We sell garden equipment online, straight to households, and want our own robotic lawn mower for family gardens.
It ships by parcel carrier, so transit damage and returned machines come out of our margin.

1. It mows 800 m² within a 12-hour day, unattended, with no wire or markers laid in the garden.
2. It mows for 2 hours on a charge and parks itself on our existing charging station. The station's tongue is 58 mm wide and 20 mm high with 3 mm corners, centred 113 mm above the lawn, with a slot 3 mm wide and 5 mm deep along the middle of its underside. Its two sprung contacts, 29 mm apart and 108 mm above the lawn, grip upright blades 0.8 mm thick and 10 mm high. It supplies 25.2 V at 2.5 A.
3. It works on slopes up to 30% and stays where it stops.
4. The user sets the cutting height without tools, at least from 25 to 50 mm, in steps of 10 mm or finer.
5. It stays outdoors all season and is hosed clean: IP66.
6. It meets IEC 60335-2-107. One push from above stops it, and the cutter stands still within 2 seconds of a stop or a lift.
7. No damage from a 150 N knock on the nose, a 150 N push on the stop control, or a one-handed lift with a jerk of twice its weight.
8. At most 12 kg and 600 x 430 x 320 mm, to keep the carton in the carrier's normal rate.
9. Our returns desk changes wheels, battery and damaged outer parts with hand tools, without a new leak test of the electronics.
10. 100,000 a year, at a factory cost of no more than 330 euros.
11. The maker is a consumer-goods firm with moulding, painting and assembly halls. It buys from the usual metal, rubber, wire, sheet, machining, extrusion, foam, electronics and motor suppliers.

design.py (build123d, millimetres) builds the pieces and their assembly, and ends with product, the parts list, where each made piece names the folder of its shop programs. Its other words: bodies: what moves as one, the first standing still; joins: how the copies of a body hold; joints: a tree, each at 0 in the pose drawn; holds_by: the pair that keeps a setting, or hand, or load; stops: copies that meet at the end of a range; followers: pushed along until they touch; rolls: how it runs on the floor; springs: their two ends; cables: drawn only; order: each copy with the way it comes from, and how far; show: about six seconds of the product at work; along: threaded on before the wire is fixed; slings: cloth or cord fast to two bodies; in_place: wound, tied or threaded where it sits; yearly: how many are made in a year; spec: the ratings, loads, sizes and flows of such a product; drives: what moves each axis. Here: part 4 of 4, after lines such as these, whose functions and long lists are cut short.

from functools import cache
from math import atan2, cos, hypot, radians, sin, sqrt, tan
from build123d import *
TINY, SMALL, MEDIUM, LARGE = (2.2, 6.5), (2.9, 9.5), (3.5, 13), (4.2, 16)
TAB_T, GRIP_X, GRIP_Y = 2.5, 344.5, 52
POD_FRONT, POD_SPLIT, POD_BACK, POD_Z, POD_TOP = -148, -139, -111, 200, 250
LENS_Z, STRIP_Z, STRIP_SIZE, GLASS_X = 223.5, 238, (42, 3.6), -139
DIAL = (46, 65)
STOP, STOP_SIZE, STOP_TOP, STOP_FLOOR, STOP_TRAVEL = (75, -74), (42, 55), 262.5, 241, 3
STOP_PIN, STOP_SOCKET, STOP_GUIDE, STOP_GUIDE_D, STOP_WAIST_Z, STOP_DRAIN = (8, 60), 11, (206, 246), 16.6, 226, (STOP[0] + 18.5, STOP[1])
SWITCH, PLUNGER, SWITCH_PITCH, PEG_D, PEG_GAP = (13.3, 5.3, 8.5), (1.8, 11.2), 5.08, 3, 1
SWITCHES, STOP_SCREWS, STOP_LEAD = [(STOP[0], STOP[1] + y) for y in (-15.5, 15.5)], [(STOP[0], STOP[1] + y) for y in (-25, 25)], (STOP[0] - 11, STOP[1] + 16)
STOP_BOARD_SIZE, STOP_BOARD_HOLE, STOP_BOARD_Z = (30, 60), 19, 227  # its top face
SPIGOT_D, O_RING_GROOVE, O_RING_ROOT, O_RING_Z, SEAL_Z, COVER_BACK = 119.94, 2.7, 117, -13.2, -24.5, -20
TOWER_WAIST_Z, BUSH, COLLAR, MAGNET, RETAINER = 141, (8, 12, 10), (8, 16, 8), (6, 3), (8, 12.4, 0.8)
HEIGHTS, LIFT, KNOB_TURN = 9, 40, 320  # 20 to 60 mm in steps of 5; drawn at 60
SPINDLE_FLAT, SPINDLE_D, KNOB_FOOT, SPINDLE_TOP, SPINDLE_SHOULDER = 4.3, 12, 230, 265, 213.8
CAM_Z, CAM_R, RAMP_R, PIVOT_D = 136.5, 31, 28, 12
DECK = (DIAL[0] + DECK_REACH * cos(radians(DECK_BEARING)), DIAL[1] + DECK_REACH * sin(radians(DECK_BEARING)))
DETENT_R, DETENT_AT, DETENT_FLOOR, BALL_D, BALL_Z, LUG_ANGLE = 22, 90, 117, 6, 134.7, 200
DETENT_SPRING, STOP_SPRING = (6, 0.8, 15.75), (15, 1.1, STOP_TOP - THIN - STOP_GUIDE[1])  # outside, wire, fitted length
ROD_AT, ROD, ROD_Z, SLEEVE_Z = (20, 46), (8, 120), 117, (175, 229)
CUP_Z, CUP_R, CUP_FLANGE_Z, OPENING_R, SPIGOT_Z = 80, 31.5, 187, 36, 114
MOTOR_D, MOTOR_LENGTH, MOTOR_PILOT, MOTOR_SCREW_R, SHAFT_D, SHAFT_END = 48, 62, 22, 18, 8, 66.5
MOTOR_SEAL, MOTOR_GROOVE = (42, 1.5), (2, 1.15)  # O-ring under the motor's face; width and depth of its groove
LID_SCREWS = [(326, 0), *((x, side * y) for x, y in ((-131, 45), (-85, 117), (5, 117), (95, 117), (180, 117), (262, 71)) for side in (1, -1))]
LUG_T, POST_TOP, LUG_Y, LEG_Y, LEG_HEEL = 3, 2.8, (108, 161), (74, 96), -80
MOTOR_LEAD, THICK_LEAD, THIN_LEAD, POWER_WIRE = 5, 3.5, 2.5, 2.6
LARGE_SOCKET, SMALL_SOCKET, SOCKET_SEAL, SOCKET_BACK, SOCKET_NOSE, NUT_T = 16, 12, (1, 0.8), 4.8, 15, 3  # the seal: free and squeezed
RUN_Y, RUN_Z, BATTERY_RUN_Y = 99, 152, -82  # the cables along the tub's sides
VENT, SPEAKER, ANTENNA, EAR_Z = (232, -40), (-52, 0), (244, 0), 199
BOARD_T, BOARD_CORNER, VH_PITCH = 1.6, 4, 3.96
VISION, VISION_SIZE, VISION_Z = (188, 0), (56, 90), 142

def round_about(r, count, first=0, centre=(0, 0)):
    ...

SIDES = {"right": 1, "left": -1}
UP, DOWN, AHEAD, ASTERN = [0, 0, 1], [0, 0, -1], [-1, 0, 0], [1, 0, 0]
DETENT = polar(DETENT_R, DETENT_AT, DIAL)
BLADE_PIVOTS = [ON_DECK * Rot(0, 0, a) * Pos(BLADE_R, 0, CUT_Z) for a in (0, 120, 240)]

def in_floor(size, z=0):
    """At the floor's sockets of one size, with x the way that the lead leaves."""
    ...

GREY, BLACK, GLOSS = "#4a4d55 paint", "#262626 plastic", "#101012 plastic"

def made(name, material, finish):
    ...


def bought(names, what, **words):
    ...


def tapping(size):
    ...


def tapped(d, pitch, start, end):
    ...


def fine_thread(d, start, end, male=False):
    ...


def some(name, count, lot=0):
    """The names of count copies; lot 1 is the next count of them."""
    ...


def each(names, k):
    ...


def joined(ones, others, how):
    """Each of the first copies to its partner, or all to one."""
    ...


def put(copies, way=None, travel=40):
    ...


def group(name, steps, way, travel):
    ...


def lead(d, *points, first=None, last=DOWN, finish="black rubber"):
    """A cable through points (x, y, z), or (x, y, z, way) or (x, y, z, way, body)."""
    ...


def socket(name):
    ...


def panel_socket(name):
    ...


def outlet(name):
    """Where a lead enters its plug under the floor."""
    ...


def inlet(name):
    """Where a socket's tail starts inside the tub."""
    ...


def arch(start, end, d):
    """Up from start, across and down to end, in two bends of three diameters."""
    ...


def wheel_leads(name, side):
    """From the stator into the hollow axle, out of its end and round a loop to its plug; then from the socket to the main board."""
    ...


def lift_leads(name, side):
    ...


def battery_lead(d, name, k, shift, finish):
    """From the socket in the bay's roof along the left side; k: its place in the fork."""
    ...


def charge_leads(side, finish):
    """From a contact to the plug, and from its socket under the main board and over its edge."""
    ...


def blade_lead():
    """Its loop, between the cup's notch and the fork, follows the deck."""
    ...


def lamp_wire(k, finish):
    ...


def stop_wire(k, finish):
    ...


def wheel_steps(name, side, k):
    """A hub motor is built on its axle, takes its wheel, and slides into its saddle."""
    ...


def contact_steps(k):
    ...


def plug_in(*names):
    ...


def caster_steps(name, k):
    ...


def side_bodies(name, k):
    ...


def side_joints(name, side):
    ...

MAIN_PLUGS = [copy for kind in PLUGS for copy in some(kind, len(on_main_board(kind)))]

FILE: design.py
PANEL_PLUGS, SMALL_SOCKETS = each("Panel plug, Lamp plug, Sealed plug", 1), len(in_floor(SMALL_SOCKET))
STOP_SWITCH = "sealed subminiature switch 13.3 x 5.3 with pin plunger, normally closed, 12 V 0.1 A, IP67"
HUB_MOTOR, BLADE_MOTOR = "frameless outer-rotor BLDC motor 120 x 20, 24 V 20 W 3 N m, with three linear Hall sensors", "BLDC motor 48 x 62, 24 V 50 W 2800 rpm, with Hall sensors and shaft seal"
product = {
    "name": "Robotic lawn mower",
    "yearly": 100000,
    "pieces": {
        **made("Shell", "ASA", GREY), **made("Nose band", "ASA", GREY), **made("Bumper", "PP", BLACK), **made("Skirt", "PP", BLACK), **made("Top cover", "ASA", GLOSS),
        **made("Camera pod", "ASA", GREY), **made("Camera face", "ASA", GREY), **made("Charging port", "ASA", BLACK), **made("Contact", "stainless steel 304", "nickel"),
        **made("Dial surround", "ASA", "#b4b6ba paint"), **made("Light ring", "PC", "#30343c plastic"), **made("Knob", "ASA", GLOSS), **made("Keypad", "PC", GLOSS),
        **made("Light strip", "PC", "#66666a plastic"), **made("Stop button", "ASA", "#e8161b plastic"), **made("Stop spring", "stainless steel 304", "stainless steel"),
        **made("Tub", "PP-GF30", BLACK), **made("Lid", "PP-GF30", BLACK), **made("Lid gasket", "silicone", "black rubber"), **made("Hatch", "PP-GF30", BLACK),
        **made("Hatch gasket", "silicone", "black rubber"),
        **made("Main board", "FR4", "green"), **made("Panel board", "FR4", "green"), **made("Lamp board", "FR4", "green"), **made("Stop board", "FR4", "green"),
        **made("Height cam", "acetal (POM)", "white plastic"), **made("Detent spring", "stainless steel 304", "stainless steel"), **made("Motor cup", "PP-GF30", BLACK),
        **made("Shield", "PP", BLACK), **made("Disc hub", "aluminium A380", "aluminium"), **made("Blade disc", "PA6-GF30", BLACK), **made("Blade", "stainless steel 420", "stainless steel"),
        **made("Tyre", "TPE", "#ff5a0a plastic"), **made("Wheel core", "PP-GF30", BLACK), **made("Wheel cover", "ASA", BLACK), **made("Motor drum", "aluminium A380", "aluminium"),
        **made("Motor cover", "aluminium A380", "aluminium"), **made("Axle", "stainless steel 303", "stainless steel"), **made("Axle clamp", "structural steel S355", "zinc steel"),
        **made("Caster stem", "stainless steel 304", "stainless steel"), **made("Caster half", "PP", BLACK), **made("Caster cap", "PP", BLACK),
        **bought("Stator", HUB_MOTOR, material="steel", finish="copper", grams=750),
        **bought("Rotor", HUB_MOTOR, material="steel", finish="steel", grams=380),
        **bought("Blade motor", BLADE_MOTOR, material="steel", finish="zinc steel", grams=380, threads=[tapped(4, 0.7, (*at, CUP_Z + 3), (*at, CUP_Z + 11)) for at in round_about(MOTOR_SCREW_R, 4, 45)]),
        **bought("Blade rotor", BLADE_MOTOR, material="steel", finish="steel", grams=160, threads=[tapped(4, 0.7, (0, 0, SHAFT_END), (0, 0, SHAFT_END + 11))]),
        **bought("Battery", "Li-ion battery pack 21.6 V 6 Ah, with BMS protection and thermistor", material="ABS", finish="#1d4f9c plastic", grams=700),
        **bought("Vision module", "vision and RTK computer module 5 V 5 W with heat sink, Wi-Fi and Bluetooth", material="aluminium", finish="black anodised aluminium", grams=130),
        **bought("Camera", "sealed fisheye camera module 140 degrees, 5 V 0.5 W", material="glass", finish="#08080c plastic", grams=12),
        **bought("Antenna", "active GNSS antenna L1/L5 54 mm, 3.3 V", material="ABS", finish="white plastic", grams=70),
        **bought("Speaker", "waterproof speaker 40 mm, 8 ohm 1 W", material="ABS", finish=BLACK, grams=18),
        **bought("Lift sensor", "sealed Hall proximity switch 28.6 x 19, 3.3 V, releases at 6 mT, flange mount", material="PA6", finish=BLACK, grams=5),
        **bought("Stop switch", STOP_SWITCH, material="PA6", finish=BLACK, grams=0.7), **bought("Stop plunger", STOP_SWITCH, material="acetal (POM)", finish="white plastic", grams=0.1),
        **bought("Battery pad", "self-adhesive foam tape 20 x 3", material="foam", finish="black rubber"),
        **bought("Motor plug", "Micro-Fit 3.0 header with keyed plug, 2 x 4 poles, 5 A", material="PA6", finish=BLACK, grams=3),
        **bought("Power plug", "JST VH header with keyed plug, 2 poles, 10 A", material="PA6", finish="white plastic", grams=2),
        **bought("Speaker plug", "JST PH header with keyed plug, 2 poles, 2 A", material="PA6", finish="white plastic", grams=1),
        **bought("Sensor plug", "JST PH header with keyed plug, 3 poles, 2 A", material="PA6", finish="white plastic", grams=1),
        **bought("Pack plug", "JST PH header with keyed plug, 4 poles, 2 A", material="PA6", finish="white plastic", grams=1),
        **bought("Vision plug", "JST PH header with keyed plug, 6 poles, 2 A", material="PA6", finish="white plastic", grams=1),
        **bought("Signal plug", "JST PH header with keyed plug, 8 poles, 2 A", material="PA6", finish="white plastic", grams=1),
        **bought("Terminal", "crimp ring terminal M3, 1 mm2", material="copper", finish="tin", grams=1),
        **bought("Lamp plug", "JST JWPF sealed header with keyed plug, 2 poles, 3 A, IPX7", material="PBT-GF30", finish="white plastic", grams=2),
        **bought("Sealed plug", "JST JWPF sealed header with keyed plug, 3 poles, 3 A, IPX7", material="PBT-GF30", finish="white plastic", grams=2),
        **bought("Panel plug", "JST JWPF sealed header with keyed plug, 8 poles, 3 A, IPX7", material="PBT-GF30", finish="white plastic", grams=4),
        **bought("Potting", "polyurethane potting compound", material="TPU", finish="black rubber"),
        **bought("Wheel socket", "sealed panel socket M16 x 1 with tail, keyed, 8 poles, 5 A, IP67", material="PA6", finish=BLACK, grams=12, threads=fine_thread(LARGE_SOCKET, 0, -SOCKET_NOSE, True)),
        **bought("Battery socket", "sealed blind-mate socket M16 x 1 with tail, 2 poles 15 A and 3 signal poles", material="PA6", finish=BLACK, grams=25, threads=fine_thread(LARGE_SOCKET, 0, -7, True)),
        # Each small socket has the poles and the key of its own lead; the antenna's has a coaxial contact
        **bought("Small socket", "sealed panel socket M12 x 1 with tail, keyed, up to 8 poles, 4 A, IP67", material="PA6", finish=BLACK, grams=8, threads=fine_thread(SMALL_SOCKET, 0, -SOCKET_NOSE, True)),
        **{name: part for d, size, plug in ((LARGE_SOCKET, "Large", "Wheel plug"), (SMALL_SOCKET, "Small", "Small plug")) for name, part in {
            **bought(size + " socket seal", f"flat sealing washer {d} x {d + 6} x 1", material="rubber EPDM", finish="black rubber"),
            **bought(size + " socket nut", f"thin lock nut M{d} x 1", material="PA6", finish=BLACK, threads=fine_thread(d, 0, NUT_T)),
            **bought(plug, f"sealed angle plug M{d} x 1, keyed, IP67", material="PA6", finish=BLACK, threads=fine_thread(d, 8 - SOCKET_NOSE, -SOCKET_NOSE))}.items()},
        **bought("Lead bush", "cable sleeve 5 x 0.4", material="silicone", finish="black rubber"), **bought("Axle bung", "cable sealing grommet 6 mm", material="silicone", finish="black rubber"),
        **bought("Wave washer", "wave spring washer 12.2 x 15.8, free height 1.5, 40 N", material="spring steel", finish="steel", flexible=True),
        **bought("Vent", "push-in membrane vent 10 mm, IP67", material="TPE", finish=BLACK),
        **bought("Bellows", "rubber bellows 77 / 63, four folds, stroke 40", material="rubber EPDM", finish="black rubber"),
        **bought("Bellows band", "open ear clamp 80 mm, band 5 x 0.6", material="stainless steel 304", finish="stainless steel", flexible=True),
        **bought("Shaft seal", "lip seal 12 x 22 x 5", material="rubber NBR", finish="black rubber"),
        **bought("Drum seal", f"ORING {O_RING_ROOT}x2"), **bought("Spindle seal", f"ORING {SPINDLE_D}x2"), **bought("Motor seal", f"ORING {MOTOR_SEAL[0]}x{MOTOR_SEAL[1]}"),
        **bought("Hub bearing outer, Hub bearing inner", "BEARING 6001-2RS"), **bought("Caster bearing outer, Caster bearing inner", "BEARING 608-2RS"),
        **bought("Lower bush, Upper bush, Deck bush, Stop bush", "flanged plain bearing 8 x 12 x 10 with barbed ribs", material="acetal (POM)", finish="white plastic"),
        **bought("Collar", "shaft collar 8 x 16 x 8", material="stainless steel 304", finish="stainless steel", threads=[tapped(4, 0.7, (COLLAR[1] / 2, 0, COLLAR[2] / 2), (COLLAR[0] / 2, 0, COLLAR[2] / 2))]),
        **bought("Retainer, Stop clip", "push-on retaining clip 8 mm", material="stainless spring steel 301", finish="stainless steel"),
        **bought("Lift magnet", f"MAGNET {MAGNET[0]}x{MAGNET[1]}"),
        **bought("Guide rod", f"ISO2338 {ROD[0]}x{ROD[1]}"), **bought("Detent ball", "BALL 6"), **bought("Hatch insert, Blade insert", "INSERT M4x6"), **bought("Set screw", "ISO4026 M4x4"),
        **bought("Stop pin", "stainless pin 8 x 60, knurled at one end", material="stainless steel 304", finish="stainless steel"),
        **bought("Terminal screw", "ISO7045 M3x8"), **bought("Terminal nut", "ISO4032 M3"), **bought("Terminal washer", "DIN137 M3"),
        **bought("Blade screw", "mower blade shoulder screw M4 with locking patch", material="stainless steel 304", finish="stainless steel", threads=[{**tapped(4, 0.7, (0, 0, 0), (0, 0, 6)), "male": True}]),
        # The screws of hub motors, wheels, blade motor, hub and disc, and the set screws, have a locking patch
        **bought("Drum screw", "ISO7045 M3x10"), **bought("Hatch screw", "ISO7045 M4x8"), **bought("Wheel screw, Disc screw", "ISO7045 M4x10"), **bought("Blade motor screw, Hub screw", "ISO7045 M4x12"),
        **bought("Panel board screw", tapping(TINY)), **bought("Lid screw, Shell screw", tapping(LARGE)),
        **bought("Main board screw, Vision screw, Sensor screw, Ear screw, Pod screw, Port screw, Contact screw, Lamp board screw, Stop board screw, Wheel cover screw", tapping(SMALL)),
        **bought("Nose screw, Tail screw, Tab screw, Cover screw, Dial screw, Clamp screw", tapping(MEDIUM)),
    },
    "bodies": {
        "frame": ["Tub-1"], **side_bodies("right", 0), **side_bodies("left", 1),
        "knob": each("Knob, Height cam", 1), "detent": ["Detent ball-1"], "stop": each("Stop button, Stop pin, Stop clip", 1),
        **{f"plunger {k}": [f"Stop plunger-{k}"] for k in (1, 2)},
        "deck": [*each("Motor cup, Motor seal, Blade motor, Shield", 1), *some("Blade motor screw", 4), *some("Deck bush", 4)],
        "disc": [*each("Blade rotor, Disc hub, Hub screw, Blade disc", 1), *some("Disc screw", 3), *some("Blade insert", 3), *some("Blade screw", 3)],
        **{f"blade {k}": [f"Blade-{k}"] for k in (1, 2, 3)},
    },
    "joins": [
        *joined(some("Tyre", 2), some("Wheel core", 2), "overmould"), *joined(some("Rotor", 2), some("Motor drum", 2), "glue"), *joined(some("Stator", 2), some("Axle", 2), "press"),
        *joined(some("Hub bearing outer", 4), [*each("Motor cover, Motor drum", 1), *each("Motor cover, Motor drum", 2)], "press"), *joined(some("Shaft seal", 2), some("Motor cover", 2), "press"),
        *joined(some("Lead bush", 2), some("Axle", 2), "press"), *joined(some("Axle bung", 2), some("Axle", 2), "press"),
        *joined(some("Caster half", 4)[::2], some("Caster half", 4)[1::2], "weld"), *joined(some("Caster cap", 4), some("Caster half", 4), "weld"),  # the caps shut the bearings in
        *joined(some("Caster bearing outer", 4), some("Caster half", 4), "press"), *joined(some("Lift magnet", 2), some("Caster stem", 2), "glue"),
        *(join for k in (0, 1) for join in joined(some("Retainer", 2, k), f"Caster stem-{k + 1}", "clamp")),  # their teeth bite into the rod
        *joined(some("Hatch insert", 6), "Tub-1", "press"), *joined(some("Blade insert", 3), "Blade disc-1", "press"),  # knurled, and set hot
        *joined([*some("Lower bush", 2), *some("Upper bush", 2)], "Tub-1", "press"), *joined(some("Deck bush", 4), "Motor cup-1", "press"),
        *joined(some("Stop bush", 2), "Top cover-1", "press"), ["Stop pin-1", "Stop button-1", "press"], ["Stop clip-1", "Stop pin-1", "clamp"],
        ["Vent-1", "Lid-1", "snap"], *joined(some("Battery pad", 2), "Battery-1", "glue"),
        # A header is soldered, and its plug latches in it; the two are one copy
        *joined(MAIN_PLUGS, "Main board-1", "solder"), *joined(PANEL_PLUGS, "Panel board-1", "solder"), *joined(each("Panel board, Top cover", 1), "Potting-1", "glue"),
        *joined(some("Stop switch", 2), "Stop board-1", "solder"),
        ["Camera face-1", "Camera pod-1", "weld"], *joined(each("Camera, Light strip", 1), "Camera face-1", "glue"), ["Keypad-1", "Top cover-1", "glue"],
        ["Bellows band-1", "Bellows-1", "clamp"], ["Bellows-1", "Motor cup-1", "press"],
        ["Bellows-1", "Tub-1", "press"],  # the band clamps this cuff on the spigot
    ],
    "joints": [
        *side_joints("right", 1), *side_joints("left", -1),
        {"name": "knob", "type": "hinge", "on": "frame", "moves": "knob", "at": [*DIAL, CAM_Z], "axis": UP, "range": [0, KNOB_TURN], "holds_by": ["Detent ball-1", "Height cam-1"]},
        {"name": "detent", "type": "slide", "on": "frame", "moves": "detent", "at": [*DETENT, BALL_Z], "axis": UP, "range": [-1.3, 0]},
        {"name": "deck", "type": "slide", "on": "frame", "moves": "deck", "at": [*DECK, CUP_FLANGE_Z], "axis": UP, "range": [-LIFT, 0]},
        {"name": "disc", "type": "hinge", "on": "deck", "moves": "disc", "at": [*DECK, CUP_Z], "axis": UP},
        *({"name": f"blade {k + 1}", "type": "hinge", "on": "disc", "moves": f"blade {k + 1}", "at": list(place.position), "axis": UP} for k, place in enumerate(BLADE_PIVOTS)),
        {"name": "stop", "type": "slide", "on": "frame", "moves": "stop", "at": [*STOP, STOP_FLOOR], "axis": UP, "range": [-STOP_TRAVEL, 0]},
        *({"name": f"plunger {k + 1}", "type": "slide", "on": "frame", "moves": f"plunger {k + 1}", "at": [*at, STOP_BOARD_Z + SWITCH[2]], "axis": UP, "range": [-2.1, 0]} for k, at in enumerate(SWITCHES)),
    ],
    "stops": [
        *({"joint": "knob", "at": at, "between": ["Height cam-1", "Tub-1"]} for at in (0, KNOB_TURN)),
        {"joint": "stop", "at": 0, "between": ["Stop clip-1", "Stop bush-1"]}, {"joint": "stop", "at": -STOP_TRAVEL, "between": ["Stop button-1", "Top cover-1"]},
    ],
    "followers": [{"joint": "deck", "between": ["Motor cup-1", "Height cam-1"], "toward": -1}, {"joint": "detent", "between": ["Detent ball-1", "Height cam-1"], "toward": 1},
                  *({"joint": f"plunger {k}", "between": [f"Stop plunger-{k}", "Stop button-1"], "toward": 1} for k in (1, 2))],
    "springs": [{"copy": "Stop spring-1", "from": ["frame", [*STOP, STOP_GUIDE[1]]], "to": ["stop", [*STOP, STOP_GUIDE[1] + STOP_SPRING[2]]]},
                {"copy": "Detent spring-1", "from": ["frame", [*DETENT, DETENT_FLOOR]], "to": ["detent", [*DETENT, DETENT_FLOOR + DETENT_SPRING[2]]]}],
    "slings": [["Bellows-1", "frame", "deck"]],  # a rubber bellows that stretches and never goes taut
    "rolls": {"along": AHEAD, "wheels": [["right wheel", "Tyre-1"], ["left wheel", "Tyre-2"], ["right roller", *some("Caster half", 2)], ["left roller", *some("Caster half", 2, 1)]]},
    "drives": [*({"joint": name + " wheel", "by": each("Stator, Rotor", k + 1), "rated": 3, "peak": 5, "speed": 187} for k, name in enumerate(SIDES)),  # 0.4 m/s
               {"joint": "disc", "by": each("Blade motor, Blade rotor", 1), "rated": 0.17, "peak": 0.4, "speed": 16800}],  # 2800 rpm

    # Rails: VBAT 21.6 V from the battery's BMS through the main board's 10 A fuse and main switch, 8 A at most. The power key or the dock turns it on, the controller
    #        holds it and lets go; off, nothing draws from the pack. Charge 25.2 V 2.5 A from the nose contacts through a fuse, a switch and a diode;
    #        5 V 2 A from the main board's step-down converter; 3.3 V 0.3 A from its regulator.
    # Each wheel motor (3 A peak) and the blade motor (2.3 A, 5 A peak): a three-phase bridge on the main board; one lead carries its phases and Hall sensors.
    #              The wheels' sensors are linear: read as angles they give about 900 steps a turn, also at a standstill.
    # Stop button: two switches on the stop board, each with its own line through the panel board to the main board. An open line clears a latch at once: all three
    #              bridges leave the battery and short their motors, and stay so until the power key is pressed.
    # Lift sensors: each has its own line to a second latch, which brakes the blade when either caster drops; the wheels stay with the controller, which can back away.
    # A knock or a tilt is read from the main board's inertial sensor and the wheels' currents; either stops the blade.
    # Keys, display and lamp ring: panel lead. Lift sensors, speaker, the pack's thermistor and data: a lead each to the main board.
    # Camera and GNSS antenna: a lead each to the vision module, which takes 5 V and its serial line from the main board.
    # No lead passes the lid: the sockets' tails are plugged in before it is shut, and each outside lead is plugged in under the floor once its unit is fitted.
    "cables": [
        *(cable for route in (wheel_leads, lift_leads) for name, side in SIDES.items() for cable in route(name, side)), blade_lead(),
        battery_lead(POWER_WIRE, "battery", 0, -VH_PITCH / 2, "red rubber"), battery_lead(POWER_WIRE, "battery", 1, VH_PITCH / 2, "black rubber"), battery_lead(THIN_LEAD, "pack", 2, 0, "black rubber"),
        *charge_leads(1, "red rubber"), *charge_leads(-1, "black rubber"),
        lead(THIN_LEAD, (GLASS_X + 8, 0, LENS_Z - 10), (GLASS_X + 17, 0, POD_Z + 4.5, ASTERN), (-104, 0, POD_Z + 4.5, ASTERN), (-90, 24, 204), (-100, 105, 198),
             *((-105, 131, z, DOWN) for z in (176, 134)), outlet("camera"), first=DOWN),
        lead(THIN_LEAD, inlet("camera"), (-71, 82, 145.5), (-72, 55, 144), (-40, 2, 143), (0, -22, 143), *((x, -46, 143, ASTERN) for x in (45, 135)), (156, -50, 154), (167, -43, 163),
             (VISION[0] - 12, -37, VISION_Z + 9.6)),
        lead(THICK_LEAD, panel_socket("inlet"), (15, -98, 206, AHEAD), (-75, -112, 200), *((-102, -130, z, DOWN) for z in (176, 134)), outlet("panel"), first=DOWN),
        lead(THICK_LEAD, inlet("panel"), *arch(inlet("panel"), socket("panel"), THICK_LEAD)),
        stop_wire(-1, "red rubber"), stop_wire(0, "black rubber"), stop_wire(1, "red rubber"), lamp_wire(-1, "red rubber"), lamp_wire(1, "black rubber"),
        lead(THIN_LEAD, (SPEAKER[0] - 14, 14, EAR_Z - 2), (-78, 40, 197), (-92, 108, 196), *((-97, 128, z, DOWN) for z in (176, 130)), outlet("speaker"), first=[-1, 1, 0]),
        lead(THIN_LEAD, inlet("speaker"), *arch(inlet("speaker"), socket("speaker"), THIN_LEAD)),
        lead(THIN_LEAD, (ANTENNA[0] - 16, 21.7, EAR_Z + 3), (216, 70, 198), (212, 102, 194), *((212, 122, z, DOWN) for z in (176, 134)), outlet("antenna"), first=[-16, 22, 0]),
        lead(THIN_LEAD, inlet("antenna"), *arch(inlet("antenna"), (VISION[0] + 10, 37, VISION_Z + 9.6), THIN_LEAD)),
        lead(THICK_LEAD, (VISION[0] - 12, 37, VISION_Z + 9.6), (174, 52, 170), (160, 86, 166), *((x, RUN_Y, RUN_Z + 4, AHEAD) for x in (120, 0)), (-26, 84, 174), socket("vision"), first=UP),
    ],
    "order": [
        put("Tub-1"), put([*some("Hatch insert", 6), *some("Lower bush", 2)], DOWN, 60),
        put([*some("Large socket seal", 3), *some("Small socket seal", SMALL_SOCKETS), *some("Upper bush", 2), *some("Guide rod", 2), "Detent spring-1"], UP, 110),
        put([*some("Wheel socket", 2), *some("Small socket", SMALL_SOCKETS), "Battery socket-1"], UP, 110), put([*some("Large socket nut", 3), *some("Small socket nut", SMALL_SOCKETS)], DOWN, 90),
        put("Detent ball-1", UP, 100), put("Height cam-1", UP, 110),
        *group("cup", [put("Motor cup-1"), put(some("Deck bush", 2), DOWN), put(some("Deck bush", 2, 1), UP), put("Motor seal-1", UP, 160)], UP, 200), put(each("Blade motor, Blade rotor", 1), UP, 210),
        *group("main board", [put("Main board-1"), put(MAIN_PLUGS, UP)], UP, 130), put("Vision module-1", UP, 130),
        put([*some("Main board screw", 8), *some("Vision screw", 4)], UP, 140), put("Lid gasket-1", UP, 110),
        *group("lid", [put("Lid-1"), put("Spindle seal-1", DOWN, 60), put(each("Vent, Speaker, Antenna", 1), UP, 60), put(some("Ear screw", 4), UP, 50)], UP, 110),
        put(some("Lid screw", len(LID_SCREWS)), UP, 120), put("Knob-1", UP, 50), put("Nose band-1", AHEAD, 80),
        *group("bumper", [put("Bumper-1"), *group("port", [put("Charging port-1"), *contact_steps(1), *contact_steps(2), put(some("Contact screw", 2), ASTERN)], ASTERN, 80),
                          put(some("Port screw", 2), ASTERN, 60)], AHEAD, 80),
        put(some("Nose screw", 6), ASTERN, 200), *group("battery", [put("Battery-1"), put(some("Battery pad", 2), DOWN)], DOWN, 180),
        *group("hatch", [put("Hatch-1"), put("Hatch gasket-1", UP)], DOWN, 110), put(some("Hatch screw", 6), DOWN, 110),
        *caster_steps("right", 0), *caster_steps("left", 1),  # they are swivelled aside to reach the hatch and the shell's rear screws
        put(some("Lift sensor", 2), UP), put(some("Sensor screw", 4), UP), plug_in("charge", "right lift", "left lift", "antenna", "speaker"),
        put("Bellows-1", DOWN, 80), {**put("Bellows band-1"), "in_place": "opened"}, put("Shield-1", DOWN), put(some("Blade motor screw", 4), DOWN),
        put("Skirt-1", ASTERN, 260), put([*some("Tail screw", 2), *some("Tab screw", 2)], DOWN, 120),
        *group("shell", [
            put("Shell-1"), *group("pod", [put("Camera face-1"), put("Camera-1", ASTERN), put("Light strip-1", AHEAD), put("Camera pod-1", ASTERN)], UP, 90), put(some("Pod screw", 2), DOWN, 60),
            *group("top", [put("Top cover-1"), put("Stop bush-1", DOWN), put(["Stop bush-2", *each("Lamp board, Light ring, Keypad", 1)], UP, 50), put(some("Lamp board screw", 3), UP),
                           put(each("Dial surround, Stop spring", 1), UP, 50), *group("button", [put("Stop button-1"), put("Stop pin-1", DOWN)], UP, 90), put("Stop clip-1", DOWN),
                           *group("stop board", [put("Stop board-1"), *(put(each("Stop switch, Stop plunger", k), UP) for k in (1, 2))], DOWN, 50),
                           *group("panel board", [put("Panel board-1"), put(PANEL_PLUGS, DOWN)], DOWN, 50),
                           put([*some("Dial screw", 3), *some("Panel board screw", 4), *some("Stop board screw", 2)], DOWN, 70), {**put("Potting-1"), "in_place": "poured"}], UP, 90),
            put(some("Cover screw", 6), DOWN, 80)], UP, 140),
        put(some("Shell screw", 4), DOWN, 180), {**put(some("Shell screw", 2, 2)), "path": [[0, 0, -115], [10, 0, 0], [0, 0, -65]]},
        plug_in("camera", "panel"), *wheel_steps("right", 1, 0), *wheel_steps("left", -1, 1),
        put("Disc hub-1", DOWN, 80), put("Hub screw-1", DOWN, 80),
        *group("disc", [put("Blade disc-1"), put(some("Blade insert", 3), DOWN), put(some("Blade", 3), DOWN), put(some("Blade screw", 3), DOWN)], DOWN, 80), put(some("Disc screw", 3), DOWN, 80),
    ],
    "show": [
        {"move": {"knob": 200}, "seconds": 1.2}, {"light": True, "move": {"disc": -720}, "seconds": 0.8}, {"move": {"roll": 500, "disc": -3600}, "seconds": 2.5, "steady": True},
        {"move": {"right swivel.turn": 180, "left swivel.turn": -180, "roll": 350, "disc": -5040}, "seconds": 1.2, "steady": True}, {"move": {"stop": -STOP_TRAVEL, "disc": -5400}, "seconds": 0.5},
    ],
    "spec": {"size": [545, 385, 285], "grams": 10900, "volts": 21.6, "watts": 55, "ip": 66, "run_hours": 2,  # watts: the mean draw
             "work": [{"drive": "knob", "by": "hand", "out": "deck", "travel": LIFT, "newtons": 12}],
             "loads": [{"on": "Bumper-1", "newtons": 150, "way": ASTERN, "at": [-174, 0, 87]}, {"on": "Stop button-1", "newtons": 150, "way": DOWN, "at": [*STOP, STOP_TOP]},
                       {"on": "Tub-1", "newtons": 214, "way": ASTERN, "at": [GRIP_X - LUG_T / 2, 0, 132]}, {"joint": "knob", "newton_metres": 2.5}]},
}
